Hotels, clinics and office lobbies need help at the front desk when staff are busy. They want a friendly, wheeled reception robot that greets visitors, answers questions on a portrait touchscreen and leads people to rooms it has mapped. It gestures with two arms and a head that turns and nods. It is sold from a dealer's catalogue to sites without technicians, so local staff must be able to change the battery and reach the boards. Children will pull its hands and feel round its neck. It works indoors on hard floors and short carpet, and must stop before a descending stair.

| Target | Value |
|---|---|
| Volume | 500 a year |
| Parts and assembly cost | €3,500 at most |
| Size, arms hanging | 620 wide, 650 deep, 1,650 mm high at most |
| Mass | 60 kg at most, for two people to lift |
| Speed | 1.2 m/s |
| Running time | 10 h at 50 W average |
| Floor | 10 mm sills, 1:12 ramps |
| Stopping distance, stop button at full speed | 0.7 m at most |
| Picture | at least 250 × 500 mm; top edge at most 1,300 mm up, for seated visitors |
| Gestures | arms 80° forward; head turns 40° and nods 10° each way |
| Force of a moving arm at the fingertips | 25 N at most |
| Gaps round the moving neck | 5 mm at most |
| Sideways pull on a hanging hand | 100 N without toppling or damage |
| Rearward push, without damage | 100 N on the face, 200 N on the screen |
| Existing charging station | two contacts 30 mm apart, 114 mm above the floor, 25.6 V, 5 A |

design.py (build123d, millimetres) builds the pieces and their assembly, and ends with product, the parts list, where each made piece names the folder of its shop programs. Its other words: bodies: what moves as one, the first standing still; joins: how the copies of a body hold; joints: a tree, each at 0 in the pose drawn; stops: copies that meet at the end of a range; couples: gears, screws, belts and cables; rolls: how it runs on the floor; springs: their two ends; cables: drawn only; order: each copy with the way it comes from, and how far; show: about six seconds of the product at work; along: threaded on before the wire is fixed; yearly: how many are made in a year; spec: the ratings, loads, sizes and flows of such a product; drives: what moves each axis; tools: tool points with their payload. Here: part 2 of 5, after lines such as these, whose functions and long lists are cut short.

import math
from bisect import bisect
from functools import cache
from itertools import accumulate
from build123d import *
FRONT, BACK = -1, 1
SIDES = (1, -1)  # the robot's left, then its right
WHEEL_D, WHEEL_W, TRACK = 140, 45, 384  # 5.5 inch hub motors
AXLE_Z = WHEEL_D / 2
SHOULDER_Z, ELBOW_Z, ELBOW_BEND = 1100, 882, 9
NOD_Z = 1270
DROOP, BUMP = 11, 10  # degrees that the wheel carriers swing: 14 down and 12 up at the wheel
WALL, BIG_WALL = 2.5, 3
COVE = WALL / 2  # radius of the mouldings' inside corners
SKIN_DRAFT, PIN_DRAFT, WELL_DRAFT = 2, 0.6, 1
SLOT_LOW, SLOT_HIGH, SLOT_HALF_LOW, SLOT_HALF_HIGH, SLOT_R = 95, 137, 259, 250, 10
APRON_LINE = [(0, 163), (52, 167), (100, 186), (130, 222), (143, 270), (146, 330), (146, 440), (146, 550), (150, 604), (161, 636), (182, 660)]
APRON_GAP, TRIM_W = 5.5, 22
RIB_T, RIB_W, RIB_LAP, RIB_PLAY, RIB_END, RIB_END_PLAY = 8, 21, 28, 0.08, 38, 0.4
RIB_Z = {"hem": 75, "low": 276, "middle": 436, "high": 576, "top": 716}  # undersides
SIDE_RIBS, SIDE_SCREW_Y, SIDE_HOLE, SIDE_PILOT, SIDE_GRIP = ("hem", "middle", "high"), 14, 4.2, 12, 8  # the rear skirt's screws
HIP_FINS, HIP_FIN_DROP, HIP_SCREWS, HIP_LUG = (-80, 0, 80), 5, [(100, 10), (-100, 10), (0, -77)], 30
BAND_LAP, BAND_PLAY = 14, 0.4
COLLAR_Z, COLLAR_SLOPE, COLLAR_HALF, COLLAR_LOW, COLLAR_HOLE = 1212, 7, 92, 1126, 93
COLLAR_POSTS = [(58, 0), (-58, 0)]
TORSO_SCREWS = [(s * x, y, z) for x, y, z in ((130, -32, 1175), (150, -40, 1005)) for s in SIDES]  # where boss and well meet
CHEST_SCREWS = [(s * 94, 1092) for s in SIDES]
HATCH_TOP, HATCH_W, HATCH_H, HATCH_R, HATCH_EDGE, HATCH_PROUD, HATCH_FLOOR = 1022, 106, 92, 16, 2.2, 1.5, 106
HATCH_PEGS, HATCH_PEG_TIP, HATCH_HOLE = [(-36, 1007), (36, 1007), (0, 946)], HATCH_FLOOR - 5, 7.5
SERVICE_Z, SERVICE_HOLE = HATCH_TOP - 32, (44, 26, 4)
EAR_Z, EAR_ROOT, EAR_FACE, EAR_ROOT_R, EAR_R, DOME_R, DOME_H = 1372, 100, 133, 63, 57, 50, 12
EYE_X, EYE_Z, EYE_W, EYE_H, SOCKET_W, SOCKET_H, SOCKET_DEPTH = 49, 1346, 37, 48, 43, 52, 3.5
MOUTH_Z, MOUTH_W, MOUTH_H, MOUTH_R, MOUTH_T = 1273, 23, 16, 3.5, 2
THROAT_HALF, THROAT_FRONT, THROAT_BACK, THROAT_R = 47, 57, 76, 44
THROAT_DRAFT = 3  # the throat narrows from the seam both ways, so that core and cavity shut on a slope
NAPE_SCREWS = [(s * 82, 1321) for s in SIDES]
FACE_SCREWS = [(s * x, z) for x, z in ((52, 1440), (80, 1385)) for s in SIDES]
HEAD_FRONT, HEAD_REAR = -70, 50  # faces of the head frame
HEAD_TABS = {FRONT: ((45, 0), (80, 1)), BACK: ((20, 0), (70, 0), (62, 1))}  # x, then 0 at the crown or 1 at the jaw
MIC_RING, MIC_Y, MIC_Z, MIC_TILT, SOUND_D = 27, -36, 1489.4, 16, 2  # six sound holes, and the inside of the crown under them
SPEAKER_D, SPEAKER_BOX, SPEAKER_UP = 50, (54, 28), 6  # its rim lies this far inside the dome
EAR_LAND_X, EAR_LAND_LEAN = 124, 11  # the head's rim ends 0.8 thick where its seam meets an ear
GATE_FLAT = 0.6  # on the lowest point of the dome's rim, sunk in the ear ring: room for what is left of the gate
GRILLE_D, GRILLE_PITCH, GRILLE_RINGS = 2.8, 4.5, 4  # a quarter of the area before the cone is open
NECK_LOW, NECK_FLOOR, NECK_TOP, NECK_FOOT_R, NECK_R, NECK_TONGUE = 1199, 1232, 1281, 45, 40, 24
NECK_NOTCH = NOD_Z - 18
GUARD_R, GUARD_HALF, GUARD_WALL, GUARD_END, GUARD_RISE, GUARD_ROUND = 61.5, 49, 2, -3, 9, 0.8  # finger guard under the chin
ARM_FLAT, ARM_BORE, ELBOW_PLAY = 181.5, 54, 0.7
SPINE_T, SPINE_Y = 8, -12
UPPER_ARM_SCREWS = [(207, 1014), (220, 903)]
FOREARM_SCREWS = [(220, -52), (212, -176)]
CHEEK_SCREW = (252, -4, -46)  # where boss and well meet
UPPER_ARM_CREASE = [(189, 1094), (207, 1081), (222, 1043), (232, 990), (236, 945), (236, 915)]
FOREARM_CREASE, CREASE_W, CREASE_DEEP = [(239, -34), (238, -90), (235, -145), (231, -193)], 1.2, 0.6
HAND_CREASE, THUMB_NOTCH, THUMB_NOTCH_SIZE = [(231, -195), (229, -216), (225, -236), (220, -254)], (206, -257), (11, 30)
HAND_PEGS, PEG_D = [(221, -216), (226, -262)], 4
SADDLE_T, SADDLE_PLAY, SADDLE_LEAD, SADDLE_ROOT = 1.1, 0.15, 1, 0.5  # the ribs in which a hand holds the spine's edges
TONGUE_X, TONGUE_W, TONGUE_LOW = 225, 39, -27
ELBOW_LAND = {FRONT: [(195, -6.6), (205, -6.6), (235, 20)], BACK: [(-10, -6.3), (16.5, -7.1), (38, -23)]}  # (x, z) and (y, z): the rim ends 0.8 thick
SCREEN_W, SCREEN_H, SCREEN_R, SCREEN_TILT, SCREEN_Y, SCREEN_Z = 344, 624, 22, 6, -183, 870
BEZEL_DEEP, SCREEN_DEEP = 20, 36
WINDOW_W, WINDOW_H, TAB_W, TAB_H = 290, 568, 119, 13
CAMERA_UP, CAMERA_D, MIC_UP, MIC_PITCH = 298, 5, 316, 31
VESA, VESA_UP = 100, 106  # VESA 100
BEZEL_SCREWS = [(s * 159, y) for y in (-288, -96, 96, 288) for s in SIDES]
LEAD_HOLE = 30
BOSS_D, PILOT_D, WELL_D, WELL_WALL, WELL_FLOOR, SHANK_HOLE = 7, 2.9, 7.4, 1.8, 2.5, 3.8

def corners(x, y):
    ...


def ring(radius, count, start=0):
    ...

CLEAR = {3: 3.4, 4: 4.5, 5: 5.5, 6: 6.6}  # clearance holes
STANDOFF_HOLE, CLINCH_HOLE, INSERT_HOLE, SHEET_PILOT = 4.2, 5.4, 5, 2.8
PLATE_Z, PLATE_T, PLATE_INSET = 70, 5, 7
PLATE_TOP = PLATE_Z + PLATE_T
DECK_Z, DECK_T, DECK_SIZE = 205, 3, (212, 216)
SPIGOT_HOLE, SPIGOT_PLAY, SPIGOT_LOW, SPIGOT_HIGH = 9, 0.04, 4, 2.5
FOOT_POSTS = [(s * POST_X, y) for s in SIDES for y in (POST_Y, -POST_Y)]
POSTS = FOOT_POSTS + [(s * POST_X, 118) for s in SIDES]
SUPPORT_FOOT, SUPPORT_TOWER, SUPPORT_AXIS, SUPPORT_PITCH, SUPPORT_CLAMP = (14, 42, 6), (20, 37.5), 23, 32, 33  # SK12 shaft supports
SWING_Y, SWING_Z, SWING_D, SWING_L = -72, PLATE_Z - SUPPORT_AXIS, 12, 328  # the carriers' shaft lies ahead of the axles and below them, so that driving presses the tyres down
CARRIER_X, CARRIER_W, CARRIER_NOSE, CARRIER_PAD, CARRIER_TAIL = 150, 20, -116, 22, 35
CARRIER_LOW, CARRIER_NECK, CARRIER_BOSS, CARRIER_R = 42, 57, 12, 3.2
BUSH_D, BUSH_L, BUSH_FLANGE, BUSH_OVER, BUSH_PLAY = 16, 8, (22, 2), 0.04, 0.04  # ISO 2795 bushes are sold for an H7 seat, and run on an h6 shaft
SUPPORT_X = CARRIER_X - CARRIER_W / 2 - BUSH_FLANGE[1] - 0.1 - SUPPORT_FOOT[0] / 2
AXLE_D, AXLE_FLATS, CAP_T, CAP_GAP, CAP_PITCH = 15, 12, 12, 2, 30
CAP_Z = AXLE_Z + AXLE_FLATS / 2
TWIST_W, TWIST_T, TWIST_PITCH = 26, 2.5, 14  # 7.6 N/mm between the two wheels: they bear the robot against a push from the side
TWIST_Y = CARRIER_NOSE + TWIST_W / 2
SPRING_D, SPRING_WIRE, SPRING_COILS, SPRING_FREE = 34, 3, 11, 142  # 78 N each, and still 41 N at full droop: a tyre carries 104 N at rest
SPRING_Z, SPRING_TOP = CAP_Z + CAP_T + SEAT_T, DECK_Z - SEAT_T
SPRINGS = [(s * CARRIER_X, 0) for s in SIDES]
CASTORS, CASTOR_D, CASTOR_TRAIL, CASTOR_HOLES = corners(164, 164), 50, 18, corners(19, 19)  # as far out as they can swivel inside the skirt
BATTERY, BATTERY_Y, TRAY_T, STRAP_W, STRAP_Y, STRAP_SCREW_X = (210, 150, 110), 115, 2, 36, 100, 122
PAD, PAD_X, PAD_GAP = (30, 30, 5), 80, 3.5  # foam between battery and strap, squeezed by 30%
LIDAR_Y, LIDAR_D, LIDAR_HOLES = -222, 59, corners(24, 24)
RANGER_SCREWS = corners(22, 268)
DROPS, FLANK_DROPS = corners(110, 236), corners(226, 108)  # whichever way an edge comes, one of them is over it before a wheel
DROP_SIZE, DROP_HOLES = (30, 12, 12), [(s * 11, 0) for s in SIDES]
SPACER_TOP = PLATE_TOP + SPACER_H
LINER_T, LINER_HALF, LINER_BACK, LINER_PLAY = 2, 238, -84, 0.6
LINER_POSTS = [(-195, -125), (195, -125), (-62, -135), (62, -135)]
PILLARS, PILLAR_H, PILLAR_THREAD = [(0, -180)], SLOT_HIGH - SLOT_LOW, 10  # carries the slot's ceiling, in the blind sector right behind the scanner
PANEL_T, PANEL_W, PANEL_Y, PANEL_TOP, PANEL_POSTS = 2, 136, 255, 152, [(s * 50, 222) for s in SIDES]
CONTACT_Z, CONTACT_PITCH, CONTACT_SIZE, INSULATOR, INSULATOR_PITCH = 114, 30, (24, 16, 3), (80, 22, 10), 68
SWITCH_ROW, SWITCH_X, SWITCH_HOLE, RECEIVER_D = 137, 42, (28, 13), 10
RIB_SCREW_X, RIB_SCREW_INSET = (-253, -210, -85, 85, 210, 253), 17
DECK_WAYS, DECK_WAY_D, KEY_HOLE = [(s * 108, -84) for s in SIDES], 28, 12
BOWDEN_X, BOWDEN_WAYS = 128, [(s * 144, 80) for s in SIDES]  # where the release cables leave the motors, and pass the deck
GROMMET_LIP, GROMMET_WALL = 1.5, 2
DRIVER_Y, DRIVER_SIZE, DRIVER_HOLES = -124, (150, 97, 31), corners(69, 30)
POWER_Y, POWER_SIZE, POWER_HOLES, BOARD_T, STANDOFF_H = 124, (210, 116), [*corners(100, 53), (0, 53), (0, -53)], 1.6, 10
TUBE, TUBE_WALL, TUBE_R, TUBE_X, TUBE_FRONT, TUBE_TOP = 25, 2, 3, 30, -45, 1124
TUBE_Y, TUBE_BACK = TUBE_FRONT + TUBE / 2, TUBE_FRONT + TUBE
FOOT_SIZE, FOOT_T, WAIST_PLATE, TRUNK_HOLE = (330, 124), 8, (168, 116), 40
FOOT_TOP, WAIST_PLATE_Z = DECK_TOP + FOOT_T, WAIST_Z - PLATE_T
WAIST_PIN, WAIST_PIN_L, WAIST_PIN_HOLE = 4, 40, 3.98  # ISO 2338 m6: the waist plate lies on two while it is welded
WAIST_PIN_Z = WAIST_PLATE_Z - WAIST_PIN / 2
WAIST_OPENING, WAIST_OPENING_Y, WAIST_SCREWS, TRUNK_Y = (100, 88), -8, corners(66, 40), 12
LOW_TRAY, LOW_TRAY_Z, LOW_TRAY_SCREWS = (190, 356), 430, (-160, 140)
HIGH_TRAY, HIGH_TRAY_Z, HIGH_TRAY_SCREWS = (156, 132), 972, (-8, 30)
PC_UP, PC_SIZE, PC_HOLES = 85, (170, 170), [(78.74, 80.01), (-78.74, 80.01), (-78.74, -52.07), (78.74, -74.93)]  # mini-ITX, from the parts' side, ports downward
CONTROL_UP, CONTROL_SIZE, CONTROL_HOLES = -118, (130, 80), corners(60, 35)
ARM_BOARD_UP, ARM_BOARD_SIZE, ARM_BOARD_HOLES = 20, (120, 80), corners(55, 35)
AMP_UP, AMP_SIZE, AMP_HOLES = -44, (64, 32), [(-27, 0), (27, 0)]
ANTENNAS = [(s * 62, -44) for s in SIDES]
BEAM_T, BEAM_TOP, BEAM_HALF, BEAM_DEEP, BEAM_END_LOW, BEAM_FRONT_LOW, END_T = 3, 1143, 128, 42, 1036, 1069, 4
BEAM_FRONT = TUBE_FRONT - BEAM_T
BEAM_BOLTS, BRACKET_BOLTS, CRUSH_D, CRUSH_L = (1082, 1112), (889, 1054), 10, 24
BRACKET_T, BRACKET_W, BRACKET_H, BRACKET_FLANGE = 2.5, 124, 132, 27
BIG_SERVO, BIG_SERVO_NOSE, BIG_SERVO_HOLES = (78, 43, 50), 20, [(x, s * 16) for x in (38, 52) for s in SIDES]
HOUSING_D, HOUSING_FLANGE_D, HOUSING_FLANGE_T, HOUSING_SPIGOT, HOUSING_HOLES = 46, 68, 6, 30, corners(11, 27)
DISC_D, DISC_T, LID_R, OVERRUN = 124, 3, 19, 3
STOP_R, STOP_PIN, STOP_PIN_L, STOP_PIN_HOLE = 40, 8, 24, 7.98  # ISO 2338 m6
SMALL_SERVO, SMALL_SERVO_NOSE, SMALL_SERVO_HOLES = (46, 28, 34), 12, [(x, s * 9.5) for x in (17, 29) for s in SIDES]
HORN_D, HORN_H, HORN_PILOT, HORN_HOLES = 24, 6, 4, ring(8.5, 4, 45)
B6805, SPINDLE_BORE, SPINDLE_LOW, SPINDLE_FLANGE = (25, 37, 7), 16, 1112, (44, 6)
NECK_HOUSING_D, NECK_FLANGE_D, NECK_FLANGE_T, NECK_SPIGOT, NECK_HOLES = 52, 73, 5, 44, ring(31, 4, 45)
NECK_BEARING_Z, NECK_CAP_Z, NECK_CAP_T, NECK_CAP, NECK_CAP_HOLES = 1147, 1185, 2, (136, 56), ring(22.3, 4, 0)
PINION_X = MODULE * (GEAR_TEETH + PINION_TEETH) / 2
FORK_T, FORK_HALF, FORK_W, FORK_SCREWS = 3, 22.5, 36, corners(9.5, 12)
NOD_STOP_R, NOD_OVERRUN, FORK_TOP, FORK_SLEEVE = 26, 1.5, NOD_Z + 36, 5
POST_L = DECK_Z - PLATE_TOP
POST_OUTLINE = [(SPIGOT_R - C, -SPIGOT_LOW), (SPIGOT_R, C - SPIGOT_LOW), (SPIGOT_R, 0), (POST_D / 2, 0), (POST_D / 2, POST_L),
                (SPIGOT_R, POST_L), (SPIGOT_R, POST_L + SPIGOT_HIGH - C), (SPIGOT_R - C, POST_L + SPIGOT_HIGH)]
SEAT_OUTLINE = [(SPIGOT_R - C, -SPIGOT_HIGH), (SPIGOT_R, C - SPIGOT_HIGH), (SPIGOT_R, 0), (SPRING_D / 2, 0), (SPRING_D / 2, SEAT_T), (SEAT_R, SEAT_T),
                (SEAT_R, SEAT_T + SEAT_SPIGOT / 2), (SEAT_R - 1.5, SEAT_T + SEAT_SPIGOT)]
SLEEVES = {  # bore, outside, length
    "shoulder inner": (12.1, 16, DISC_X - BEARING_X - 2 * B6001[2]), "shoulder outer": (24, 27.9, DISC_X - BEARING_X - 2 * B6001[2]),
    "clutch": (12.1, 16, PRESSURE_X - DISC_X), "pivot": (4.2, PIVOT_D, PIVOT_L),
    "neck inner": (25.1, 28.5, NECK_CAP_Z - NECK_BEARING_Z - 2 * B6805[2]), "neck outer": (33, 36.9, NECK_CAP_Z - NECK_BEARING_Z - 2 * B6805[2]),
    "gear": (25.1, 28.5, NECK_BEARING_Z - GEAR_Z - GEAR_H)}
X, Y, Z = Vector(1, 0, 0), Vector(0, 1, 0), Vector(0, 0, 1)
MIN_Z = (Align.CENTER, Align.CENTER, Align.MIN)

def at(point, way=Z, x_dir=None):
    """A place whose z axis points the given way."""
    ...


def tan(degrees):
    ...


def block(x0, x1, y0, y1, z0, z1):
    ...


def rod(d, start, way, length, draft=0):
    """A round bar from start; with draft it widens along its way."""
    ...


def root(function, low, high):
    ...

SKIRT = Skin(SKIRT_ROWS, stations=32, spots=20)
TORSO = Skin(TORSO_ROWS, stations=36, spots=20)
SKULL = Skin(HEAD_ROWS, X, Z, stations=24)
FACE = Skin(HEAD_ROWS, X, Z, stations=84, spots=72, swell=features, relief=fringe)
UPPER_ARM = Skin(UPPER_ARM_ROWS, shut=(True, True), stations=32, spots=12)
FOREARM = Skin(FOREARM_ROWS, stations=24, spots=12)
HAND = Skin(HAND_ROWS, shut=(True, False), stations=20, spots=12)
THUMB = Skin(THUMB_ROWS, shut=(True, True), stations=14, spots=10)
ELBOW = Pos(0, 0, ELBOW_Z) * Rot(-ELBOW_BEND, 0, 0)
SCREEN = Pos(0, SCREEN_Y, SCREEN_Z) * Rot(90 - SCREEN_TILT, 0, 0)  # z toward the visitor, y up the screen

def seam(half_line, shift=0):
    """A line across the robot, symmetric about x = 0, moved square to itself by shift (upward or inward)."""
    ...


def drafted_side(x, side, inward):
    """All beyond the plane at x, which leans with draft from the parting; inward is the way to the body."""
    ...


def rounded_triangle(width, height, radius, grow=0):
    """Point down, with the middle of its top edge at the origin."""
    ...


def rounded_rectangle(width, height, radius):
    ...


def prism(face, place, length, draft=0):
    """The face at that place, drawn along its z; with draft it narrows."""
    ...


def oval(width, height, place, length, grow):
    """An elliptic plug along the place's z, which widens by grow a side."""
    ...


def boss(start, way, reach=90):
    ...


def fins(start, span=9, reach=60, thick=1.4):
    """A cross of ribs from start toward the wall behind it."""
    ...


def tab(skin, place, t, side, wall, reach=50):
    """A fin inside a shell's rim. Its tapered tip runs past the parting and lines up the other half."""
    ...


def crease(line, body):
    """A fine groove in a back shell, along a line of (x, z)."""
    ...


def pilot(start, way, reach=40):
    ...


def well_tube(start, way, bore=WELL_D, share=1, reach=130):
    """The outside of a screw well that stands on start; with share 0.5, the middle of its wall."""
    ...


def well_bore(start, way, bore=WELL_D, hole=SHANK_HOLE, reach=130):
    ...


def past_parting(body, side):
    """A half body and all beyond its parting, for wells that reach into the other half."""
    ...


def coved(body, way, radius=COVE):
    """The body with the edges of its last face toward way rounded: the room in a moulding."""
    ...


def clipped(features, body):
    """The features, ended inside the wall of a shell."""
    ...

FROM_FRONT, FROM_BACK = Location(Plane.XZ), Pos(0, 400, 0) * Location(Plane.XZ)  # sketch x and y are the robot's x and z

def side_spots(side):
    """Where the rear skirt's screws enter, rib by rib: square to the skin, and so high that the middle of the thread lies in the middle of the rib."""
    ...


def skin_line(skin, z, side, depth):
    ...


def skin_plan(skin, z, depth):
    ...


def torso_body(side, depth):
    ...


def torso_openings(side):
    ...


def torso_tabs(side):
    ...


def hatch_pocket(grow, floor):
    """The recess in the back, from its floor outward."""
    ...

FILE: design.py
def make_back():
    with BuildPart() as back:
        add(torso_body(BACK, 0))
        add(torso_body(BACK, BIG_WALL), mode=Mode.SUBTRACT)
        add(torso_tabs(BACK))
        add(clipped([well_tube(p, Y) for p in TORSO_SCREWS] + [hatch_pocket(2.5, HATCH_FLOOR - WALL)], past_parting(torso_body(BACK, BIG_WALL / 2), BACK)))
        add([cut for p in TORSO_SCREWS for cut in well_bore(p, Y)], mode=Mode.SUBTRACT)
        add(hatch_pocket(0.5, HATCH_FLOOR), mode=Mode.SUBTRACT)
        add(prism(rounded_rectangle(*SERVICE_HOLE), FROM_BACK * Pos(0, SERVICE_Z), 320), mode=Mode.SUBTRACT)
        add([rod(HATCH_HOLE, (x, HATCH_FLOOR - 10, z), Y, 12) for x, z in HATCH_PEGS], mode=Mode.SUBTRACT)
        add(torso_openings(BACK), mode=Mode.SUBTRACT)
    return back.part


def hatch_skin(depth):
    return TORSO.body(BACK, depth).moved(Pos(0, HATCH_PROUD, 0))


def make_hatch():
    """Three pegs push into rubber grommets in the floor of its recess; a nail lifts it by the two notches in its top edge."""
    with BuildPart() as hatch:
        add(prism(rounded_triangle(HATCH_W, HATCH_H, HATCH_R), at((0, HATCH_FLOOR, HATCH_TOP), Y, -X), 40, 1) & hatch_skin(0))
        fillet(hatch.faces().sort_by(Axis.Y)[-1].edges(), HATCH_EDGE)
        add(hatch_skin(WALL), mode=Mode.SUBTRACT)
        for x, z in HATCH_PEGS:
            add(clipped([rod(PEG_D, (x, HATCH_PEG_TIP, z), Y, 40, PIN_DRAFT), fins((x, HATCH_FLOOR + GROMMET_LIP, z))[0]], hatch_skin(WALL / 2)))
        add([block(s * 14, s * 24, 100, 150, HATCH_TOP - 2.5, HATCH_TOP + 2) for s in SIDES], mode=Mode.SUBTRACT)
    return hatch.part


def collar_body(depth):
    lid = block(-300, 300, -300, 300, -depth, 100).moved(Pos(0, 0, COLLAR_Z) * Rot(COLLAR_SLOPE, 0, 0))
    return TORSO.body(0, depth + BIG_WALL + BAND_PLAY, 0.6, 0.95) - lid


def make_collar():
    posts = [(x, y, NECK_CAP_Z + NECK_CAP_T) for x, y in COLLAR_POSTS]
    with BuildPart() as collar:
        add(collar_body(0))
        add(coved(collar_body(WALL), Z), mode=Mode.SUBTRACT)
        add(block(-COLLAR_HALF, COLLAR_HALF, -200, 66, COLLAR_LOW, 1300), mode=Mode.INTERSECT)
        add(clipped([boss(p, Z) for p in posts], collar_body(WALL / 2)))
        add([pilot(p, Z, COLLAR_Z - p[2] - WALL) for p in posts], mode=Mode.SUBTRACT)
        add(rod(COLLAR_HOLE, (0, 0, 1190), Z, 50), mode=Mode.SUBTRACT)
    return collar.part


# ======== Head

EYES = [FACE.find(s * EYE_X, EYE_Z, FRONT, SOCKET_DEPTH) for s in SIDES]
MOUTH = FACE.find(0, MOUTH_Z, FRONT, MOUTH_T - 0.3).location * Pos(0, MOUTH_H / 2)
EARS = [at((0, 0, EAR_Z), X * s, Z) for s in SIDES]
FACE_BOSSES = [(x, HEAD_FRONT, z) for x, z in FACE_SCREWS]
NAPE_WELLS = [(x, HEAD_REAR, z) for x, z in NAPE_SCREWS]


def head_openings():
    lean = math.degrees(math.atan((EAR_ROOT_R - EAR_R) / (EAR_FACE - EAR_ROOT)))
    ears = [rod(2 * EAR_R + 0.2, (s * EAR_FACE, 0, EAR_Z), X * -s, EAR_FACE - EAR_ROOT + 0.5, lean) for s in SIDES]
    with BuildSketch() as throat:
        Polygon(*((s * (THROAT_HALF - abs(y) * tan(THROAT_DRAFT)), y) for s in (1, -1) for y in (-THROAT_FRONT, 0, THROAT_BACK)[::s]), align=None)
        fillet(throat.vertices().filter_by(lambda corner: abs(corner.Y) > 1), THROAT_R)
    return [*ears, prism(throat.sketch.face(), Pos(0, 0, 1200), 90)]


def ear_lands():
    """Square off the head's rim above and below each ear, where it would run out to a feather on the ring."""
    with BuildSketch() as plan:
        Polygon(*((EAR_LAND_X - abs(y) * tan(EAR_LAND_LEAN), y) for y in (20, 0, -20)), (EAR_FACE, -20), (EAR_FACE, 20), align=None)
    land = prism(plan.sketch.face(), Pos(0, 0, EAR_Z - EAR_ROOT_R), 2 * EAR_ROOT_R)
    return [land, land.mirror(Plane.YZ)]


def eye_socket(plane, grow):
    return oval(SOCKET_W + 2 * grow, SOCKET_H + 2 * grow, plane.location * Pos(0, 0, -grow), 9, 4.5)


def mouth_socket(grow):
    """Drawn along y, so that it leaves the mould."""
    seat = rounded_triangle(MOUTH_W, MOUTH_H, MOUTH_R, grow + 0.9).moved(MOUTH * Pos(0, 0, -grow))
    return Solid.extrude(seat, Y * -12)


def head_tabs(skin, side):
    return clipped([tab(skin, s * x, t, side, WALL) for x, t in HEAD_TABS[side] for s in SIDES], past_parting(skin.body(side, WALL / 2), side))


def face_moulding():
    with BuildPart() as face:
        add(FACE.body(FRONT))
        add(FACE.body(FRONT, WALL), mode=Mode.SUBTRACT)
        add(head_openings(), mode=Mode.SUBTRACT)
        add(ear_lands(), mode=Mode.SUBTRACT)
        add(head_tabs(FACE, FRONT))
        add(clipped([boss(p, -Y) for p in FACE_BOSSES] + [eye_socket(p, 2.2) for p in EYES] + [mouth_socket(2)], FACE.body(FRONT, WALL / 2)))
        add([eye_socket(p, 0) for p in EYES] + [mouth_socket(0)] + clipped([pilot(p, -Y) for p in FACE_BOSSES], FACE.body(FRONT, WALL / 2)), mode=Mode.SUBTRACT)
    return face.part


CROWN = Pos(0, MIC_Y, MIC_Z) * Rot(MIC_TILT, 0, 0)  # z out through the crown
MIC_ANGLES = range(30, 360, 60)
MICROPHONES = ring(MIC_RING, len(MIC_ANGLES), MIC_ANGLES[0])


def make_face():
    with BuildPart() as face:
        add(face_moulding())
        add(holes(SOUND_D, MICROPHONES, Plane(CROWN), 12), mode=Mode.SUBTRACT)
    return face.part


def make_head_rear():
    with BuildPart() as rear:
        add(SKULL.body(BACK))
        add(SKULL.body(BACK, WALL), mode=Mode.SUBTRACT)
        add(head_tabs(SKULL, BACK))
        add(clipped([well_tube(p, Y) for p in NAPE_WELLS], SKULL.body(BACK, WALL / 2)))
        add([cut for p in NAPE_WELLS for cut in well_bore(p, Y)] + head_openings(), mode=Mode.SUBTRACT)
        add(ear_lands(), mode=Mode.SUBTRACT)
    return rear.part


def make_eye():
    """Tinted lens with a dished pupil."""
    with BuildPart() as eye:
        for z, shrink in ((0, 0), (1.8, 0.6), (3.2, 3), (4, 7)):
            with BuildSketch(Plane.XY.offset(z)):
                Ellipse(EYE_W / 2 - shrink, EYE_H / 2 - shrink)
        loft()
        add(oval(16, 24, Pos(0, 1, 2.8), 2, 2.5), mode=Mode.SUBTRACT)
    return eye.part


def make_mouth():
    with BuildPart() as mouth:
        extrude(rounded_triangle(MOUTH_W, MOUTH_H, MOUTH_R), amount=MOUTH_T, dir=Z)
    return mouth.part


EAR_SEAT = EAR_FACE - 2


def make_ear_ring():
    """Along z, which is the robot's x. It spans the head's seam, and carries the dome with its loudspeaker."""
    with BuildPart() as ear:
        with BuildSketch(Plane.XZ) as half:
            Polygon((EAR_ROOT_R - WALL, EAR_ROOT), (EAR_ROOT_R, EAR_ROOT), (EAR_R, EAR_FACE), (DOME_R + 0.5, EAR_FACE), (DOME_R + 0.2, EAR_SEAT),
                    (SPEAKER_BOX[0] / 2 + 0.5, EAR_SEAT), (SPEAKER_BOX[0] / 2 + 0.6, EAR_SEAT - 2), (EAR_R - WALL + 0.7, EAR_SEAT - 2), align=None)
            fillet(half.vertices().sort_by_distance((EAR_R, EAR_FACE))[0], 4)
            fillet(half.vertices().sort_by_distance((EAR_R - WALL, EAR_SEAT - 2))[0], COVE)
        revolve(axis=Axis.Z)
    return ear.part


def dome_body(depth):
    radius = (DOME_R ** 2 + (DOME_H - 1.5) ** 2) / (2 * (DOME_H - 1.5))
    ball = Solid.make_sphere(radius - depth, Plane((0, 0, DOME_H - radius)), 45, 90)
    return ball & rod(2 * (DOME_R - depth), (0, 0, -depth), Z, 20, -2)


def make_ear_dome():
    """The loudspeaker is glued to a ring right behind the holes: with 9 cm3 of air before the cone, they pass all up to 5 kHz."""
    r = SPEAKER_D / 2
    with BuildPart() as dome:
        add(dome_body(0))
        add(dome_body(2), mode=Mode.SUBTRACT)
        add(clipped([turned([(r - 0.8, SPEAKER_UP), (r - 0.6, DOME_H)], [(r - 2.6, SPEAKER_UP), (r - 2.8, DOME_H)])], dome_body(1)))
        with BuildSketch():
            with Locations((0, 0), *(p for k in range(1, GRILLE_RINGS + 1) for p in ring(k * GRILLE_PITCH, 6 * k))):
                Circle(GRILLE_D / 2)
        extrude(amount=20, mode=Mode.SUBTRACT)
        split(bisect_by=Plane.YZ.offset(GATE_FLAT - DOME_R))
    return dome.part


def guard_body(depth):
    """Turned about the nod axis, so that the chin's edge stays 1.4 to 4 from it through the whole nod."""
    with BuildPart() as ball:
        with BuildSketch(Plane.XY.offset(NOD_Z)):
            Ellipse(GUARD_HALF - depth, GUARD_R - depth)
            Rectangle(2 * GUARD_HALF, GUARD_R, align=(Align.CENTER, Align.MIN), mode=Mode.INTERSECT)
        revolve(axis=Axis((0, 0, NOD_Z), X))
    return ball.part


def guard_room():
    """All in front of the guard's two ends and below its rim."""
    reach, drop = 120, NECK_NOTCH - NECK_LOW
    outline = [(GUARD_END + drop * tan(SKIN_DRAFT), NECK_LOW), (GUARD_END, NECK_NOTCH), (GUARD_END - reach, NECK_NOTCH + reach * tan(GUARD_RISE)), (GUARD_END - reach, NECK_LOW)]
    return Solid.extrude(Face(Wire.make_polygon([(-reach, y, z) for y, z in outline])), X * 2 * reach)


def neck_core():
    """The neck cover down to the middle of its wall."""
    return turned([(NECK_FOOT_R - WALL / 2, NECK_LOW - 1), (NECK_R - WALL / 2, NECK_FLOOR + WALL / 2), (NECK_R - WALL / 2, NECK_TOP)])


def make_neck_cover():
    """Turns with the spindle. Two grooves part its back into a tongue and two cheeks; the notches clear the nod axis.
    A bowl on its front fills the throat of the face, so that no finger gets between them."""
    top_r = NECK_R - 0.5
    with BuildPart() as neck:
        with BuildSketch(Plane.XZ) as half:
            Polygon((NECK_FOOT_R - WALL, NECK_LOW), (NECK_FOOT_R, NECK_LOW), (NECK_R, NECK_FLOOR + WALL), (top_r, NECK_TOP), (top_r - 2, NECK_TOP),
                    (NECK_R - 3, NECK_FLOOR + WALL), (SPINDLE_BORE / 2, NECK_FLOOR + WALL), (SPINDLE_BORE / 2, NECK_FLOOR),
                    (NECK_R - WALL + 0.3, NECK_FLOOR), align=None)
            fillet(half.vertices().sort_by_distance((NECK_R - WALL, NECK_FLOOR + WALL / 2))[:2], COVE)
            fillet(half.vertices().sort_by_distance((NECK_R, NECK_FLOOR + WALL))[0], 20)
        revolve(axis=Axis.Z)
        with BuildSketch(Plane.YZ) as notch:
            with Locations((0, NECK_NOTCH)):
                Trapezoid(36, 40, 93, align=(Align.CENTER, Align.MIN))
            fillet(notch.vertices().group_by(Axis.Y)[0], 8)
        extrude(amount=60, both=True, mode=Mode.SUBTRACT)
        add(((guard_body(0) - guard_body(GUARD_WALL)) & guard_room()) - neck_core())
        bowl = neck.faces().filter_by(GeomType.REVOLUTION).sort_by(SortBy.AREA)[0]
        fillet([e for e in bowl.edges() if (e @ 0.5).Z < NECK_FLOOR + 3 * WALL], COVE / 2)
        fillet([e for e in neck.faces().filter_by(GeomType.REVOLUTION).edges() if (e @ 0.5).Z < NECK_FLOOR], GUARD_WALL / 2)
        fillet(neck.edges().filter_by(lambda e: e.length > GUARD_R).sort_by(Axis.Y)[:2], GUARD_ROUND)
        for s in SIDES:
            foot = Vector(s * NECK_TONGUE / 2, math.sqrt((NECK_R + 0.3) ** 2 - (NECK_TONGUE / 2) ** 2), NECK_FLOOR + WALL)
            add(rod(2, foot, Z, 60, 0.8), mode=Mode.SUBTRACT)
        add([rod(FORK_SLEEVE + 0.2, (x, y, NECK_FLOOR - 1), Z, 5) for x, y in FORK_SCREWS], mode=Mode.SUBTRACT)
    return neck.part


# ======== Arms: the left ones; front and back shells clamp the spine between their bosses

@cache
def upper_arm_body(side, depth):
    return UPPER_ARM.body(side, depth) - drafted_side(ARM_FLAT + depth, side, 1)


def arm_seats(screws, side):
    return [(x, SPINE_Y + side * SPINE_T / 2, z) for x, z in screws]


def forearm_seats(side):
    return [*arm_seats(FOREARM_SCREWS, side), CHEEK_SCREW]


def arm_fixings(body, seats, side):
    """What is added to a shell for its screws, and what is then cut from it."""
    if side == FRONT:
        return clipped([boss(p, -Y) for p in seats], body), clipped([pilot(p, -Y) for p in seats], body)
    return clipped([well_tube(p, Y) for p in seats], past_parting(body, side)), [cut for p in seats for cut in well_bore(p, Y)]


def arm_bore(length):
    """Way for the clutch, and below it for the stop pin."""
    notch = prism(rounded_rectangle(2 * (STOP_R + STOP_PIN / 2), STOP_PIN + 6, 6), at((ARM_FLAT + 5, 0, SHOULDER_Z - 3), -X, Z), length)
    return rod(ARM_BORE, (ARM_FLAT + 5, 0, SHOULDER_Z), -X, length) + notch


def spine_way():
    """Opens the front of the tongue, inside the forearm."""
    return prism(rounded_rectangle(60, 60, 4), FROM_FRONT * Pos(TONGUE_X, 838), 80)


def elbow_socket():
    return UPPER_ARM.body(0, -ELBOW_PLAY, 0, 0.45).moved(ELBOW.inverse())


def elbow_land(side):
    """Squares off the forearm's rim on the inside of the elbow, where its wall would run out to a feather."""
    line = ELBOW_LAND[side]
    with BuildSketch(Plane.XZ.offset(-1) if side == FRONT else Plane.YZ.offset(TONGUE_X)) as outline:
        Polygon(*line, (line[-1][0], 30), (line[0][0], 30), align=None)
        if side == BACK:
            fillet(outline.sketch_local.vertices().sort_by_distance(line[1])[0], 20)
    return Solid.extrude(outline.sketch.face(), (Y + Z * tan(1)) * -50 if side == FRONT else X * -30)


@cache
def upper_arm_shell(side):
    bosses, holes = arm_fixings(upper_arm_body(side, WALL / 2), arm_seats(UPPER_ARM_SCREWS, side), side)
    with BuildPart() as room:
        add(upper_arm_body(side, WALL))
        fillet([e for e in room.faces().sort_by(Axis.X)[0].edges() if side * (e @ 0.5).Y > 1], COVE)
    with BuildPart() as shell:
        add(upper_arm_body(side, 0))
        add(room.part, mode=Mode.SUBTRACT)
        add(bosses)
        add(holes, mode=Mode.SUBTRACT)
        add(arm_bore(10), mode=Mode.SUBTRACT)
        if side == FRONT:
            add(spine_way(), mode=Mode.SUBTRACT)
        else:
            add(crease(UPPER_ARM_CREASE, UPPER_ARM.body(side, 0)), mode=Mode.SUBTRACT)
    return shell.part


@cache
def forearm_shell(side):
    bosses, holes = arm_fixings(FOREARM.body(side, WALL / 2), forearm_seats(side), side)
    with BuildPart() as shell:
        add(FOREARM.body(side))
        add(FOREARM.body(side, WALL), mode=Mode.SUBTRACT)
        add(bosses)
        add(holes, mode=Mode.SUBTRACT)
        add(elbow_socket(), mode=Mode.SUBTRACT)
        add(elbow_land(side), mode=Mode.SUBTRACT)
        if side == BACK:
            add(prism(rounded_rectangle(TONGUE_W, 160, 19), FROM_BACK * Pos(TONGUE_X, TONGUE_LOW + 80), 420), mode=Mode.SUBTRACT)
            add(crease(FOREARM_CREASE, FOREARM.body(side)), mode=Mode.SUBTRACT)
    return shell.part


@cache
def hand_body(side, depth):
    wide, long = (size + 2 * depth for size in THUMB_NOTCH_SIZE)
    with BuildSketch() as slot:
        SlotOverall(long, wide)
    notch = prism(slot.sketch.face(), at((THUMB_NOTCH[0], -side, THUMB_NOTCH[1]), Y * side, Z), 50, -SKIN_DRAFT)
    return HAND.body(side, depth) + THUMB.body(side, depth) - notch


def hand_saddle(seat):
    """A rib across the front half at a socket, notched for the spine."""
    x, floor, z = seat
    spine = section(make_left_spine().moved(ELBOW.inverse()), Plane.XY.offset(z)).bounding_box()
    top, half = floor + SPINE_T, spine.size.X / 2 + SADDLE_PLAY
    mouth = half + SPINE_T * tan(PIN_DRAFT)
    flank = [(half, floor), (mouth, top - SADDLE_LEAD), (mouth + 2 * SADDLE_LEAD, top + SADDLE_LEAD)]
    with BuildPart() as rib:
        add(prism(rounded_rectangle(80, SADDLE_T, 0.5), at((x, top, z), -Y, X), 30, -PIN_DRAFT))
        with BuildSketch(Plane.XY.offset(z).shift_origin((spine.center().X, 0, z))):
            Polygon(*flank, *((-a, b) for a, b in reversed(flank)), align=None)
        extrude(amount=BOSS_D, both=True, mode=Mode.SUBTRACT)
        add(hand_body(FRONT, 1), mode=Mode.INTERSECT)
    return rib.solids().sort_by_distance(seat)[0]


@cache
def hand_shell(side):
    """The back half's two cross-shaped pegs pass through the spine into the front half's sockets; the saddles at these take a side pull."""
    with BuildPart() as shell:
        add(hand_body(side, 0))
        add(hand_body(side, 2), mode=Mode.SUBTRACT)
        for seat in arm_seats(HAND_PEGS, side):
            if side == FRONT:
                add(clipped([boss(seat, -Y)], hand_body(side, 1)))
                add(hand_saddle(seat))
                fillet([e for e in shell.edges(Select.NEW) if e.length > SPINE_T], SADDLE_ROOT)
                add(clipped([rod(PEG_D - 0.1, seat, -Y, 30, -PIN_DRAFT)], hand_body(side, 1)), mode=Mode.SUBTRACT)
            else:
                add(clipped(fins(seat), past_parting(hand_body(side, 1), side)))
                add(fins(Vector(seat) - Y * (SPINE_T + 5), PEG_D - 0.5, SPINE_T + 6, 1.05))
        if side == BACK:
            add(crease(HAND_CREASE, HAND.body(side, 0)), mode=Mode.SUBTRACT)
    return shell.part


def mirrored(part):
    with BuildPart() as other:
        mirror(part, about=Plane.YZ)
    return other.part


def make_left_upper_arm_front():
    return upper_arm_shell(FRONT)


def make_left_upper_arm_back():
    return upper_arm_shell(BACK)


def make_right_upper_arm_front():
    return mirrored(upper_arm_shell(FRONT))


def make_right_upper_arm_back():
    return mirrored(upper_arm_shell(BACK))


def make_left_forearm_front():
    return forearm_shell(FRONT)


def make_left_forearm_back():
    return forearm_shell(BACK)


def make_right_forearm_front():
    return mirrored(forearm_shell(FRONT))


def make_right_forearm_back():
    return mirrored(forearm_shell(BACK))


def make_left_hand_front():
    return hand_shell(FRONT)


def make_left_hand_back():
    return hand_shell(BACK)


def make_right_hand_front():
    return mirrored(hand_shell(FRONT))


def make_right_hand_back():
    return mirrored(hand_shell(BACK))


# ======== Screen housing: z toward the visitor, the bezel's face at z = 0

def screen_outline(depth):
    with BuildSketch() as outline:
        RectangleRounded(SCREEN_W - 2 * depth, SCREEN_H - 2 * depth, SCREEN_R - depth)
        with Locations((0, SCREEN_H / 2)):
            RectangleRounded(TAB_W - 2 * depth, 2 * (TAB_H - depth), 4.5 - depth)
        fillet([outline.vertices().sort_by_distance((s * (TAB_W / 2 - depth), SCREEN_H / 2 - depth))[0] for s in SIDES], 2 + depth)
    return outline.sketch.face()


def screen_tray(way, depth):
    """The bezel (way 1) or the back (-1) as a solid, from the parting between them."""
    deep = BEZEL_DEEP if way > 0 else SCREEN_DEEP - BEZEL_DEEP
    with BuildPart() as tray:
        add(prism(screen_outline(depth), at((0, 0, -BEZEL_DEEP - way * depth), Z * way, X * way), deep, 1))
        fillet(tray.faces().sort_by(Axis.Z)[-1 if way > 0 else 0].edges(), 3.2 - depth)
    return tray.part


BEZEL_SEATS = [(x, y, -BEZEL_DEEP) for x, y in BEZEL_SCREWS]


def make_bezel():
    with BuildPart() as bezel:
        add(screen_tray(1, 0))
        add(screen_tray(1, WALL), mode=Mode.SUBTRACT)
        add([boss(p, Z, BEZEL_DEEP - 1) for p in BEZEL_SEATS])
        add([pilot(p, Z, BEZEL_DEEP - WALL) for p in BEZEL_SEATS], mode=Mode.SUBTRACT)
        with BuildSketch():
            RectangleRounded(WINDOW_W, WINDOW_H, 1.5)
            with Locations((0, CAMERA_UP)):
                Circle(CAMERA_D / 2)
            with Locations((0, MIC_UP)), GridLocations(MIC_PITCH, 0, 4, 1):
                Circle(1)
        extrude(amount=-WALL, mode=Mode.SUBTRACT)
    return bezel.part


def make_screen_back():
    with BuildPart() as back:
        add(screen_tray(-1, 0))
        add(screen_tray(-1, WALL), mode=Mode.SUBTRACT)
        add([well_tube(p, -Z, reach=SCREEN_DEEP - BEZEL_DEEP - 1) for p in BEZEL_SEATS])
        add([cut for p in BEZEL_SEATS for cut in well_bore(p, -Z)], mode=Mode.SUBTRACT)
        with BuildSketch(Plane.XY.offset(-SCREEN_DEEP)):
            with Locations((0, VESA_UP)):
                Circle(LEAD_HOLE / 2)
                with GridLocations(VESA, VESA, 2, 2):
                    Circle(2.25)
            with Locations((0, -200), (0, 240)), GridLocations(0, 9, 1, 4):
                SlotOverall(110, 3)  # vents
        extrude(amount=WALL, mode=Mode.SUBTRACT)
    return back.part


# ======== Chassis

def skirt_plan(z, depth):
    return skin_plan(SKIRT, z, depth)


def hem_screws():
    line = skin_line(SKIRT, PLATE_TOP, FRONT, RIB_SCREW_INSET)
    return [(x, round((line @ root(lambda t: (line @ t).X - x, 0, 1)).Y)) for x in RIB_SCREW_X]


HEM_SCREWS = hem_screws()
DROP_SCREWS = [(x + u, y + v) for x, y in DROPS for u, v in DROP_HOLES] + [(x + v, y + u) for x, y in FLANK_DROPS for u, v in DROP_HOLES]

SUPPORT_HOLES, TWIST_HOLES, CAP_HOLES = ([(0, s * pitch / 2) for s in SIDES] for pitch in (SUPPORT_PITCH, TWIST_PITCH, CAP_PITCH))
SUPPORT_SCREWS = [(s * SUPPORT_X, SWING_Y + y) for s in SIDES for _, y in SUPPORT_HOLES]
TWIST_SCREWS = [(s * CARRIER_X, TWIST_Y + y) for s in SIDES for _, y in TWIST_HOLES]
CASTOR_SCREWS = [(x + u, y + v) for x, y in CASTORS for u, v in CASTOR_HOLES]
LIDAR_SCREWS = [(x, LIDAR_Y + y) for x, y in LIDAR_HOLES]
STRAP_SCREWS = [(s * STRAP_SCREW_X, STRAP_Y) for s in SIDES]
DRIVER_SCREWS = [(x, DRIVER_Y + y) for x, y in DRIVER_HOLES]
POWER_POSTS = [(x, POWER_Y + y) for x, y in POWER_HOLES]
PLATE_TAPS = {5: CASTOR_SCREWS + STRAP_SCREWS + SUPPORT_SCREWS, 3: RANGER_SCREWS + DROP_SCREWS, 4: LINER_POSTS + PANEL_POSTS}


def holes(d, points, plane=Plane.XY, both=50):
    """Round holes square to the plane, as tools to subtract."""
    return [rod(d, plane.from_local_coords((x, y, -both)), plane.z_dir, 2 * both) for x, y in points]


def bent(points, thickness, radius):
    """The section of a strip that is bent along a centre line, with that inside radius."""
    with BuildSketch() as section:
        with BuildLine():
            FilletPolyline(*points, radius=radius + thickness / 2)
        trace(line_width=thickness)
    return section.sketch.face()


def strip(points, thickness, radius, plane, width):
    """A bent strip of that width, centred on the plane."""
    return prism(bent(points, thickness, radius), plane.offset(-width / 2).location, width)


def make_base_plate():
    with BuildPart() as plate:
        with BuildSketch():
            add(skirt_plan(PLATE_TOP, PLATE_INSET))
            for s in SIDES:
                with Locations((s * TRACK / 2, 0)):
                    RectangleRounded(WHEEL_W + 11, WHEEL_D + 20, 6, mode=Mode.SUBTRACT)
                with Locations((s * (CARRIER_X - 15), 0)):
                    RectangleRounded(86, 2 * CARRIER_PAD + 14, 6, mode=Mode.SUBTRACT)
            with Locations((0, -60)):
                RectangleRounded(130, 110, 15, mode=Mode.SUBTRACT)  # air inlet
        extrude(amount=PLATE_T, dir=Z)
        add(holes(SPIGOT_HOLE, POSTS) + holes(CLEAR[4], HEM_SCREWS + LIDAR_SCREWS), mode=Mode.SUBTRACT)
        add([hole for d, points in PLATE_TAPS.items() for hole in holes(d, points)], mode=Mode.SUBTRACT)
    return plate.part


def make_deck():
    with BuildPart() as deck:
        with BuildSketch():
            Ellipse(*DECK_SIZE)
            with Locations(DECK_WAYS + BOWDEN_WAYS):
                Circle(DECK_WAY_D / 2, mode=Mode.SUBTRACT)
            with Locations(STRAP_SCREWS):
                Circle(KEY_HOLE / 2, mode=Mode.SUBTRACT)  # for the key: battery and tray then slide out to the rear
            with Locations((0, POWER_Y)):
                RectangleRounded(120, 64, 12, mode=Mode.SUBTRACT)
        extrude(amount=DECK_T)
        add(holes(SPIGOT_HOLE, FOOT_POSTS + SPRINGS) + holes(SPIGOT_HOLE + 0.4, POSTS[4:]), mode=Mode.SUBTRACT)
        add(holes(3, DRIVER_SCREWS) + holes(STANDOFF_HOLE, POWER_POSTS), mode=Mode.SUBTRACT)
    return deck.part


def side_pilots(name):
    """Start and way of the holes for the rear skirt's screws, in a rib that stands on z = 0."""
    return [(spot.origin - Z * RIB_Z[name], -spot.z_dir) for spot in side_spots(BACK).get(name, ())]


def skirt_rib(name):
    """Bonded into the front skirt and the apron with gap-filling methacrylate, so that it ties them together and backs them.
    Its ends run on behind the side seams, with room for the rear skirt to slide on, and line that up."""
    top = RIB_Z[name] + RIB_T
    with BuildPart() as rib:
        with BuildSketch():
            add(skirt_plan(top, BIG_WALL + RIB_PLAY))
            with Locations((0, -RIB_END)):
                Rectangle(600, 400, align=(Align.CENTER, Align.MIN), mode=Mode.SUBTRACT)
            add(skirt_plan(top, BIG_WALL + RIB_END_PLAY))
            if APRON_LINE[0][1] < top < APRON_LINE[-1][1]:
                line = seam(APRON_LINE)
                x = (line @ root(lambda t: (line @ t).Z - top + RIB_T / 2, 0.5, 1)).X
                with Locations((x, 0), (-x, 0)):
                    Rectangle(TRIM_W + 3, 300, align=(Align.CENTER, Align.MAX), mode=Mode.SUBTRACT)
                add(skirt_plan(top, BIG_WALL + 2.2))  # the floor of the two notches for the trim strip
            add(skirt_plan(top, BIG_WALL + RIB_W), mode=Mode.SUBTRACT)
            if name == "hem":
                with Locations(CASTOR_SCREWS):
                    Circle(6, mode=Mode.SUBTRACT)  # notches over the tips of the outermost
            if name == "top":
                for x, y in HIP_SCREWS:
                    with Locations(Pos(x, y) * Rot(0, 0, 90 * round(math.atan2(y, x) / math.radians(90))) * Pos(HIP_LUG - 9, 0)):
                        RectangleRounded(2 * HIP_LUG, HIP_LUG, 12)  # a lug under each of the hip band's wells
            with Locations((0, RIB_LAP)):
                Rectangle(600, 400, align=(Align.CENTER, Align.MAX), mode=Mode.INTERSECT)
        extrude(amount=RIB_T, dir=Z)
        for start, way in side_pilots(name):
            deep = BIG_WALL + SIDE_PILOT
            add(turned([(PILOT_D / 2, 0), (PILOT_D / 2, deep), (0.01, deep + 0.3 * PILOT_D)]).moved(at(start, way)), mode=Mode.SUBTRACT)
        if name == "hem":
            add(holes(INSERT_HOLE, HEM_SCREWS), mode=Mode.SUBTRACT)
        if name == "top":
            add(holes(PILOT_D, HIP_SCREWS), mode=Mode.SUBTRACT)
    return rib.part


def make_hem_rib():
    return skirt_rib("hem")


def make_low_rib():
    return skirt_rib("low")


def make_middle_rib():
    return skirt_rib("middle")


def make_high_rib():
    return skirt_rib("high")


def make_top_rib():
    return skirt_rib("top")


LINER_R = (SLOT_HIGH - SLOT_LOW) / 2


def make_slot_liner():
    """Floor, round back and ceiling of the laser slot, bent hot from one sheet."""
    middle, centre = (SLOT_LOW + SLOT_HIGH) / 2, LINER_BACK - LINER_R
    with BuildPart() as liner:
        with BuildSketch(Plane.YZ):
            with Locations((centre, middle)):
                Circle(LINER_R + LINER_T)
                Circle(LINER_R, mode=Mode.SUBTRACT)
                Rectangle(50, 60, align=(Align.MAX, Align.CENTER), mode=Mode.SUBTRACT)
        extrude(amount=LINER_HALF, both=True)
        for z in (SLOT_LOW - LINER_T, SLOT_HIGH):
            with BuildSketch(Plane.XY.offset(z)):
                add(skirt_plan(z + LINER_T, BIG_WALL + LINER_PLAY))
                with Locations((0, centre)):
                    Rectangle(2 * LINER_HALF, 300, align=(Align.CENTER, Align.MAX), mode=Mode.INTERSECT)
            extrude(amount=LINER_T, dir=Z)
        floor = Plane.XY.offset(SLOT_LOW)
        add(holes(LIDAR_D + 2, [(0, LIDAR_Y)], floor, 5) + holes(CLEAR[4], LINER_POSTS, floor, 5), mode=Mode.SUBTRACT)
        add(holes(10, LINER_POSTS, Plane.XY.offset(SLOT_HIGH), 5), mode=Mode.SUBTRACT)  # for the driver
        add(holes(CLEAR[4], PILLARS, Plane.XY.offset(middle)), mode=Mode.SUBTRACT)
    return liner.part


def turned(outline, bore=None):
    """An outline revolved about z, solid or round a bore."""
    inside = bore or [(0, outline[0][1]), (0, outline[-1][1])]
    with BuildPart() as part:
        with BuildSketch(Plane.XZ):
            Polygon(*outline, *inside[::-1], align=None)
        revolve(axis=Axis.Z)
    return part.part


def tapped(d, depth, start, way=-Z):
    """A blind tapped hole: thread to depth, and the tap drill three pitches further."""
    pitch, place = PITCH[d], at(start, way)
    core, end = d - pitch, depth + 3 * pitch
    return turned([(d / 2, 0), (d / 2, depth), (core / 2, depth), (core / 2, end), (0.01, end + 0.3 * core)]).moved(place)


PITCH = {3: 0.5, 4: 0.7, 5: 0.8, 6: 1, 8: 1, 10: 1.5}
POST_THREAD, LID_THREAD = 14, 8


def make_post():
    """Its spigots stand in reamed holes of base plate and deck."""
    with BuildPart() as post:
        add(turned(POST_OUTLINE))
        add([tapped(6, POST_THREAD, (0, 0, -SPIGOT_LOW), Z), tapped(6, POST_THREAD, (0, 0, POST_L + SPIGOT_HIGH))], mode=Mode.SUBTRACT)
    return post.part


def stop_height(y, swing):
    """The height, at y, of the point of a carrier that meets the base plate when it has swung so far."""
    return SWING_Z + SUPPORT_AXIS / math.cos(math.radians(swing)) - (y - SWING_Y) * tan(swing)


def carrier_outline():
    """x is the robot's y, and y its height. The nose is the droop stop, the tail the bump stop."""
    nose, seat, pad, boss_low = stop_height(CARRIER_NOSE, -DROOP), SWING_Z + TWIST_T / 2, CAP_Z - CAP_GAP, SWING_Z - CARRIER_BOSS
    with BuildSketch() as outline:
        Polygon((CARRIER_NOSE, seat), (SWING_Y - CARRIER_BOSS, seat), (SWING_Y - CARRIER_BOSS, boss_low), (SWING_Y + CARRIER_BOSS, boss_low),
                (SWING_Y + 2 * CARRIER_BOSS, CARRIER_LOW), (CARRIER_TAIL, CARRIER_LOW), *((y, stop_height(y, BUMP)) for y in (CARRIER_TAIL, CARRIER_PAD)),
                (CARRIER_PAD, pad), (-CARRIER_PAD, pad), (-CARRIER_PAD, CARRIER_NECK), (SWING_Y, nose), (CARRIER_NOSE, nose), align=None)
        fillet(outline.vertices().filter_by(lambda v: CARRIER_NOSE < v.X < CARRIER_TAIL and v.Y < nose - 1), CARRIER_R)
    return outline.sketch.face()


def carrier_profile():
    with BuildSketch() as profile:
        add(carrier_outline())
        with Locations((0, AXLE_Z - AXLE_FLATS / 2)):
            RectangleRounded(AXLE_D + 0.1, 2 * AXLE_FLATS, CARRIER_R, align=(Align.CENTER, Align.MIN), mode=Mode.SUBTRACT)
    return profile.sketch.face()


def make_wheel_carrier():
    """A trailing arm. The axle lies with one flat in its groove, and the cap presses on the other."""
    with BuildPart() as carrier:
        extrude(carrier_profile(), amount=CARRIER_W, dir=Z)
        add(holes(BUSH_D, [(SWING_Y, SWING_Z)]), mode=Mode.SUBTRACT)
        add(holes(CLEAR[5], [(y, CARRIER_W / 2) for _, y in CAP_HOLES], Plane.XZ, 100), mode=Mode.SUBTRACT)
        add(holes(5, [(TWIST_Y + y, CARRIER_W / 2) for _, y in TWIST_HOLES], Plane.XZ, 100), mode=Mode.SUBTRACT)
    return carrier.part


def make_axle_cap():
    with BuildPart() as cap:
        with BuildSketch():
            RectangleRounded(CARRIER_W, 2 * CARRIER_PAD, 3)
            Circle(SPIGOT_HOLE / 2, mode=Mode.SUBTRACT)
        extrude(amount=CAP_T)
        add(holes(5, CAP_HOLES), mode=Mode.SUBTRACT)
    return cap.part


def make_swing_shaft():
    with BuildPart() as shaft:
        Cylinder(SWING_D / 2, SWING_L)
    return shaft.part


def make_twist_beam():
    """Ties the carriers' noses together, level with their shaft. It twists when one wheel rises alone, and keeps both carriers against the supports."""
    with BuildPart() as beam:
        with BuildSketch():
            with Locations((0, TWIST_Y)):
                RectangleRounded(2 * CARRIER_X + CARRIER_W, TWIST_W, 3)
            with Locations(TWIST_SCREWS):
                Circle(CLEAR[5] / 2, mode=Mode.SUBTRACT)
        extrude(amount=TWIST_T)
    return beam.part


def make_spring_seat():
    """Its peg stands in a hole of the axle cap or the deck, where the spring, which never goes slack, keeps it."""
    with BuildPart() as seat:
        add(turned(SEAT_OUTLINE))
    return seat.part


def make_spring():
    with BuildPart() as spring:
        Cylinder(SPRING_D / 2, SPRING_TOP - SPRING_Z, align=MIN_Z)
        Hole(SPRING_D / 2 - SPRING_WIRE)
    return spring.part


def make_battery_tray():
    lip = BATTERY[1] / 2 + 2.5 + TRAY_T / 2
    with BuildPart() as tray:
        add(strip([(-lip, 20), (-lip, TRAY_T / 2), (lip, TRAY_T / 2), (lip, 20)], TRAY_T, TRAY_T, Plane.YZ, BATTERY[0] - 10))
        with BuildSketch():
            with Locations((0, STRAP_Y - BATTERY_Y)):
                RectangleRounded(2 * STRAP_SCREW_X + 20, STRAP_W, 4)
        extrude(amount=TRAY_T)
        add(holes(CLEAR[5], [(x, y - BATTERY_Y) for x, y in STRAP_SCREWS]), mode=Mode.SUBTRACT)
    return tray.part


def make_battery_strap():
    leg = BATTERY[0] / 2 + PAD_GAP + TRAY_T / 2
    half = [(leg, BATTERY[2] + PAD_GAP + TRAY_T / 2), (leg, TRAY_T / 2), (STRAP_SCREW_X + 10, TRAY_T / 2)]
    with BuildPart() as strap:
        add(strip([(-x, z) for x, z in half[::-1]] + half, TRAY_T, TRAY_T, Plane.XZ, STRAP_W))
        add(holes(CLEAR[5], [(x, 0) for x, _ in STRAP_SCREWS], both=5), mode=Mode.SUBTRACT)
    return strap.part


PANEL = Plane(origin=(0, PANEL_Y, 0), x_dir=-X, z_dir=Y)  # the dock panel's outer face


def make_dock_panel():
    y, z = PANEL_Y - PANEL_T / 2, SPACER_TOP + PANEL_T / 2
    with BuildPart() as panel:
        add(strip([(PANEL_POSTS[0][1] - 10, z), (y, z), (y, PANEL_TOP)], PANEL_T, PANEL_T, Plane.YZ, PANEL_W))
        add(holes(CLEAR[4], PANEL_POSTS, Plane.XY.offset(z), 5), mode=Mode.SUBTRACT)
        with BuildSketch(PANEL):
            with Locations((0, CONTACT_Z)):
                RectangleRounded(CONTACT_PITCH + 18, 15, 3)
                with GridLocations(INSULATOR_PITCH, 0, 2, 1):
                    Circle(CLEAR[4] / 2)
            with Locations((SWITCH_X, SWITCH_ROW)):
                Rectangle(*SWITCH_HOLE)
            with Locations((0, SWITCH_ROW)):
                Circle(RECEIVER_D / 2)
            with Locations((-SWITCH_X, SWITCH_ROW)):
                Circle(4.15)
        extrude(amount=-PANEL_T, mode=Mode.SUBTRACT)
    return panel.part


def make_contact_insulator():
    with BuildPart() as insulator:
        with BuildSketch():
            RectangleRounded(*INSULATOR[:2], 4)
        extrude(amount=INSULATOR[2])
        add(holes(CLEAR[3], [(s * CONTACT_PITCH / 2, 0) for s in SIDES]) + holes(4, [(s * INSULATOR_PITCH / 2, 0) for s in SIDES]), mode=Mode.SUBTRACT)
    return insulator.part


def make_dock_contact():
    with BuildPart() as contact:
        with BuildSketch():
            RectangleRounded(*CONTACT_SIZE[:2], 2)
        extrude(amount=CONTACT_SIZE[2])
        with Locations((0, 0, CONTACT_SIZE[2])):
            CounterSinkHole(CLEAR[3] / 2, 3.4, counter_sink_angle=90)
    return contact.part


def bare_board(size, points):
    with BuildPart() as board:
        with BuildSketch():
            RectangleRounded(*size, 2)
            with Locations(points):
                Circle(1.6, mode=Mode.SUBTRACT)
        extrude(amount=BOARD_T)
    return board.part


def make_power_board():
    return bare_board(POWER_SIZE, POWER_HOLES)


def make_control_board():
    return bare_board(CONTROL_SIZE, CONTROL_HOLES)


# ======== Column, beam and brackets

TUBES = [(s * TUBE_X, TUBE_Y) for s in SIDES]
TRAY_PILOTS = [LOW_TRAY_Z + z for z in LOW_TRAY_SCREWS] + [HIGH_TRAY_Z + z for z in HIGH_TRAY_SCREWS]
MOUNT = SCREEN * Pos(0, VESA_UP, -SCREEN_DEEP)


def make_column_tube():
    """z is the height above the floor."""
    with BuildPart() as tube:
        with BuildSketch(Plane.XY.offset(FOOT_TOP)):
            RectangleRounded(TUBE, TUBE, TUBE_R)
            RectangleRounded(TUBE - 2 * TUBE_WALL, TUBE - 2 * TUBE_WALL, TUBE_R - TUBE_WALL, mode=Mode.SUBTRACT)
        extrude(amount=TUBE_TOP - FOOT_TOP)
        add(holes(CLEAR[6], [(0, z) for z in BEAM_BOLTS + BRACKET_BOLTS], Plane.XZ), mode=Mode.SUBTRACT)
        add([rod(CRUSH_D + 0.2, (0, 0, z), Y, TUBE) for z in BEAM_BOLTS + BRACKET_BOLTS], mode=Mode.SUBTRACT)  # sleeves keep the bolts from crushing it
        add([rod(SHEET_PILOT, (0, 0, z), Y, TUBE) for z in TRAY_PILOTS], mode=Mode.SUBTRACT)
        add(holes(WAIST_PIN_HOLE, [(0, WAIST_PIN_Z)], Plane.XZ), mode=Mode.SUBTRACT)
    return tube.part


def make_column_foot():
    with BuildPart() as foot:
        with BuildSketch():
            RectangleRounded(*FOOT_SIZE, 10)
            with Locations((0, 22)):
                RectangleRounded(190, 40, 15, mode=Mode.SUBTRACT)
        extrude(amount=FOOT_T)
        add(holes(CLEAR[6], FOOT_POSTS), mode=Mode.SUBTRACT)
    return foot.part


def make_waist_plate():
    with BuildPart() as plate:
        with BuildSketch():
            RectangleRounded(*WAIST_PLATE, 16)
            with Locations(TUBES):
                RectangleRounded(TUBE + 0.3, TUBE + 0.3, TUBE_R, mode=Mode.SUBTRACT)
            with Locations((0, TRUNK_Y)):
                Circle(TRUNK_HOLE / 2, mode=Mode.SUBTRACT)
        extrude(amount=PLATE_T)
        add(holes(4, WAIST_SCREWS), mode=Mode.SUBTRACT)
    return plate.part


def shifted(points, up):
    return [(x, y + up) for x, y in points]


LOW_POSTS = shifted(PC_HOLES, PC_UP) + shifted(CONTROL_HOLES, CONTROL_UP)
HIGH_POSTS = shifted(ARM_BOARD_HOLES, ARM_BOARD_UP) + shifted(AMP_HOLES, AMP_UP)
LOW_SCREWS, HIGH_SCREWS = ([(s * TUBE_X, y) for y in rows for s in SIDES] for rows in (LOW_TRAY_SCREWS, HIGH_TRAY_SCREWS))


def tray(size, posts, screws, antennas=()):
    with BuildPart() as part:
        with BuildSketch():
            RectangleRounded(*size, 6)
        extrude(amount=TRAY_T)
        add(holes(STANDOFF_HOLE, posts) + holes(SHANK_HOLE, screws) + holes(CLEAR[6], antennas), mode=Mode.SUBTRACT)
    return part.part


def make_low_tray():
    return tray(LOW_TRAY, LOW_POSTS, LOW_SCREWS)


def make_high_tray():
    return tray(HIGH_TRAY, HIGH_POSTS, HIGH_SCREWS, ANTENNAS)


SHOULDERS = [at((0, 0, SHOULDER_Z), X * s, -Z) for s in SIDES]  # z outward, x down
TURN_SERVO = at((PINION_X, 0, BEAM_TOP), -Z, X)
NOD_SERVO = at((FORK_HALF, 0, NOD_Z), X, Z)


def make_shoulder_beam():
    """An angle between two welded ends, bolted to the column's front."""
    z = BEAM_TOP - BEAM_T / 2
    top = Plane.XY.offset(z)
    with BuildPart() as beam:
        add(strip([(BEAM_FRONT + BEAM_T / 2, BEAM_FRONT_LOW), (BEAM_FRONT + BEAM_T / 2, z), (BEAM_DEEP, z)], BEAM_T, BEAM_T, Plane.YZ, 2 * (BEAM_HALF - END_T)))
        add(holes(NECK_SPIGOT + 0.2, [(0, 0)], top, 5) + holes(3, NECK_HOLES, top, 5) + holes(HORN_D + 2, [(PINION_X, 0)], top, 5)
            + holes(CLEAR[3], SMALL_SERVO_HOLES, Plane(TURN_SERVO), 5), mode=Mode.SUBTRACT)
        add(holes(CLEAR[6], [(s * TUBE_X, z) for s in SIDES for z in BEAM_BOLTS], Plane.XZ) + holes(CLINCH_HOLE, CHEST_SCREWS, Plane.XZ), mode=Mode.SUBTRACT)
    return beam.part


def make_beam_end():
    """Origin on the shoulder's axis; x points down."""
    with BuildPart() as end:
        with BuildSketch():
            with Locations((SHOULDER_Z - BEAM_TOP, BEAM_FRONT)):
                RectangleRounded(BEAM_TOP - BEAM_END_LOW, BEAM_DEEP - BEAM_FRONT, BEAM_T, align=(Align.MIN, Align.MIN))
            Circle(HOUSING_SPIGOT / 2 + 0.15, mode=Mode.SUBTRACT)
        extrude(amount=END_T)
        add(holes(4, HOUSING_HOLES) + holes(CLEAR[4], BIG_SERVO_HOLES), mode=Mode.SUBTRACT)
    return end.part


def make_screen_bracket():
    web, y = MOUNT * Pos(0, 0, -BRACKET_T / 2), TUBE_FRONT - BRACKET_T / 2
    low, high = ([(p.Y, p.Z), (y, p.Z), (y, p.Z + s * BRACKET_FLANGE)] for s in (-1, 1) for p in [(web * Pos(0, s * BRACKET_H / 2)).position])
    with BuildPart() as bracket:
        add(strip(low[::-1] + high, BRACKET_T, BRACKET_T, Plane.YZ, BRACKET_W))
        add(holes(CLEAR[4], corners(VESA / 2, VESA / 2), Plane(web), 5) + holes(LEAD_HOLE + 6, [(0, 0)], Plane(web), 5), mode=Mode.SUBTRACT)
        add(holes(CLEAR[6], [(s * TUBE_X, z) for s in SIDES for z in BRACKET_BOLTS], Plane.XZ.offset(-y), 5), mode=Mode.SUBTRACT)
    return bracket.part


# ======== Shoulder; z is the robot's x and x points down

LID_HOLES = ring(LID_R, 4, 45)


def sleeve(name):
    bore, outside, length = SLEEVES[name]
    with BuildPart() as part:
        Cylinder(outside / 2, length, align=MIN_Z)
        Hole(bore / 2)
        chamfer(part.edges().filter_by(GeomType.CIRCLE).group_by(SortBy.RADIUS)[-1], 0.3)
    return part.part
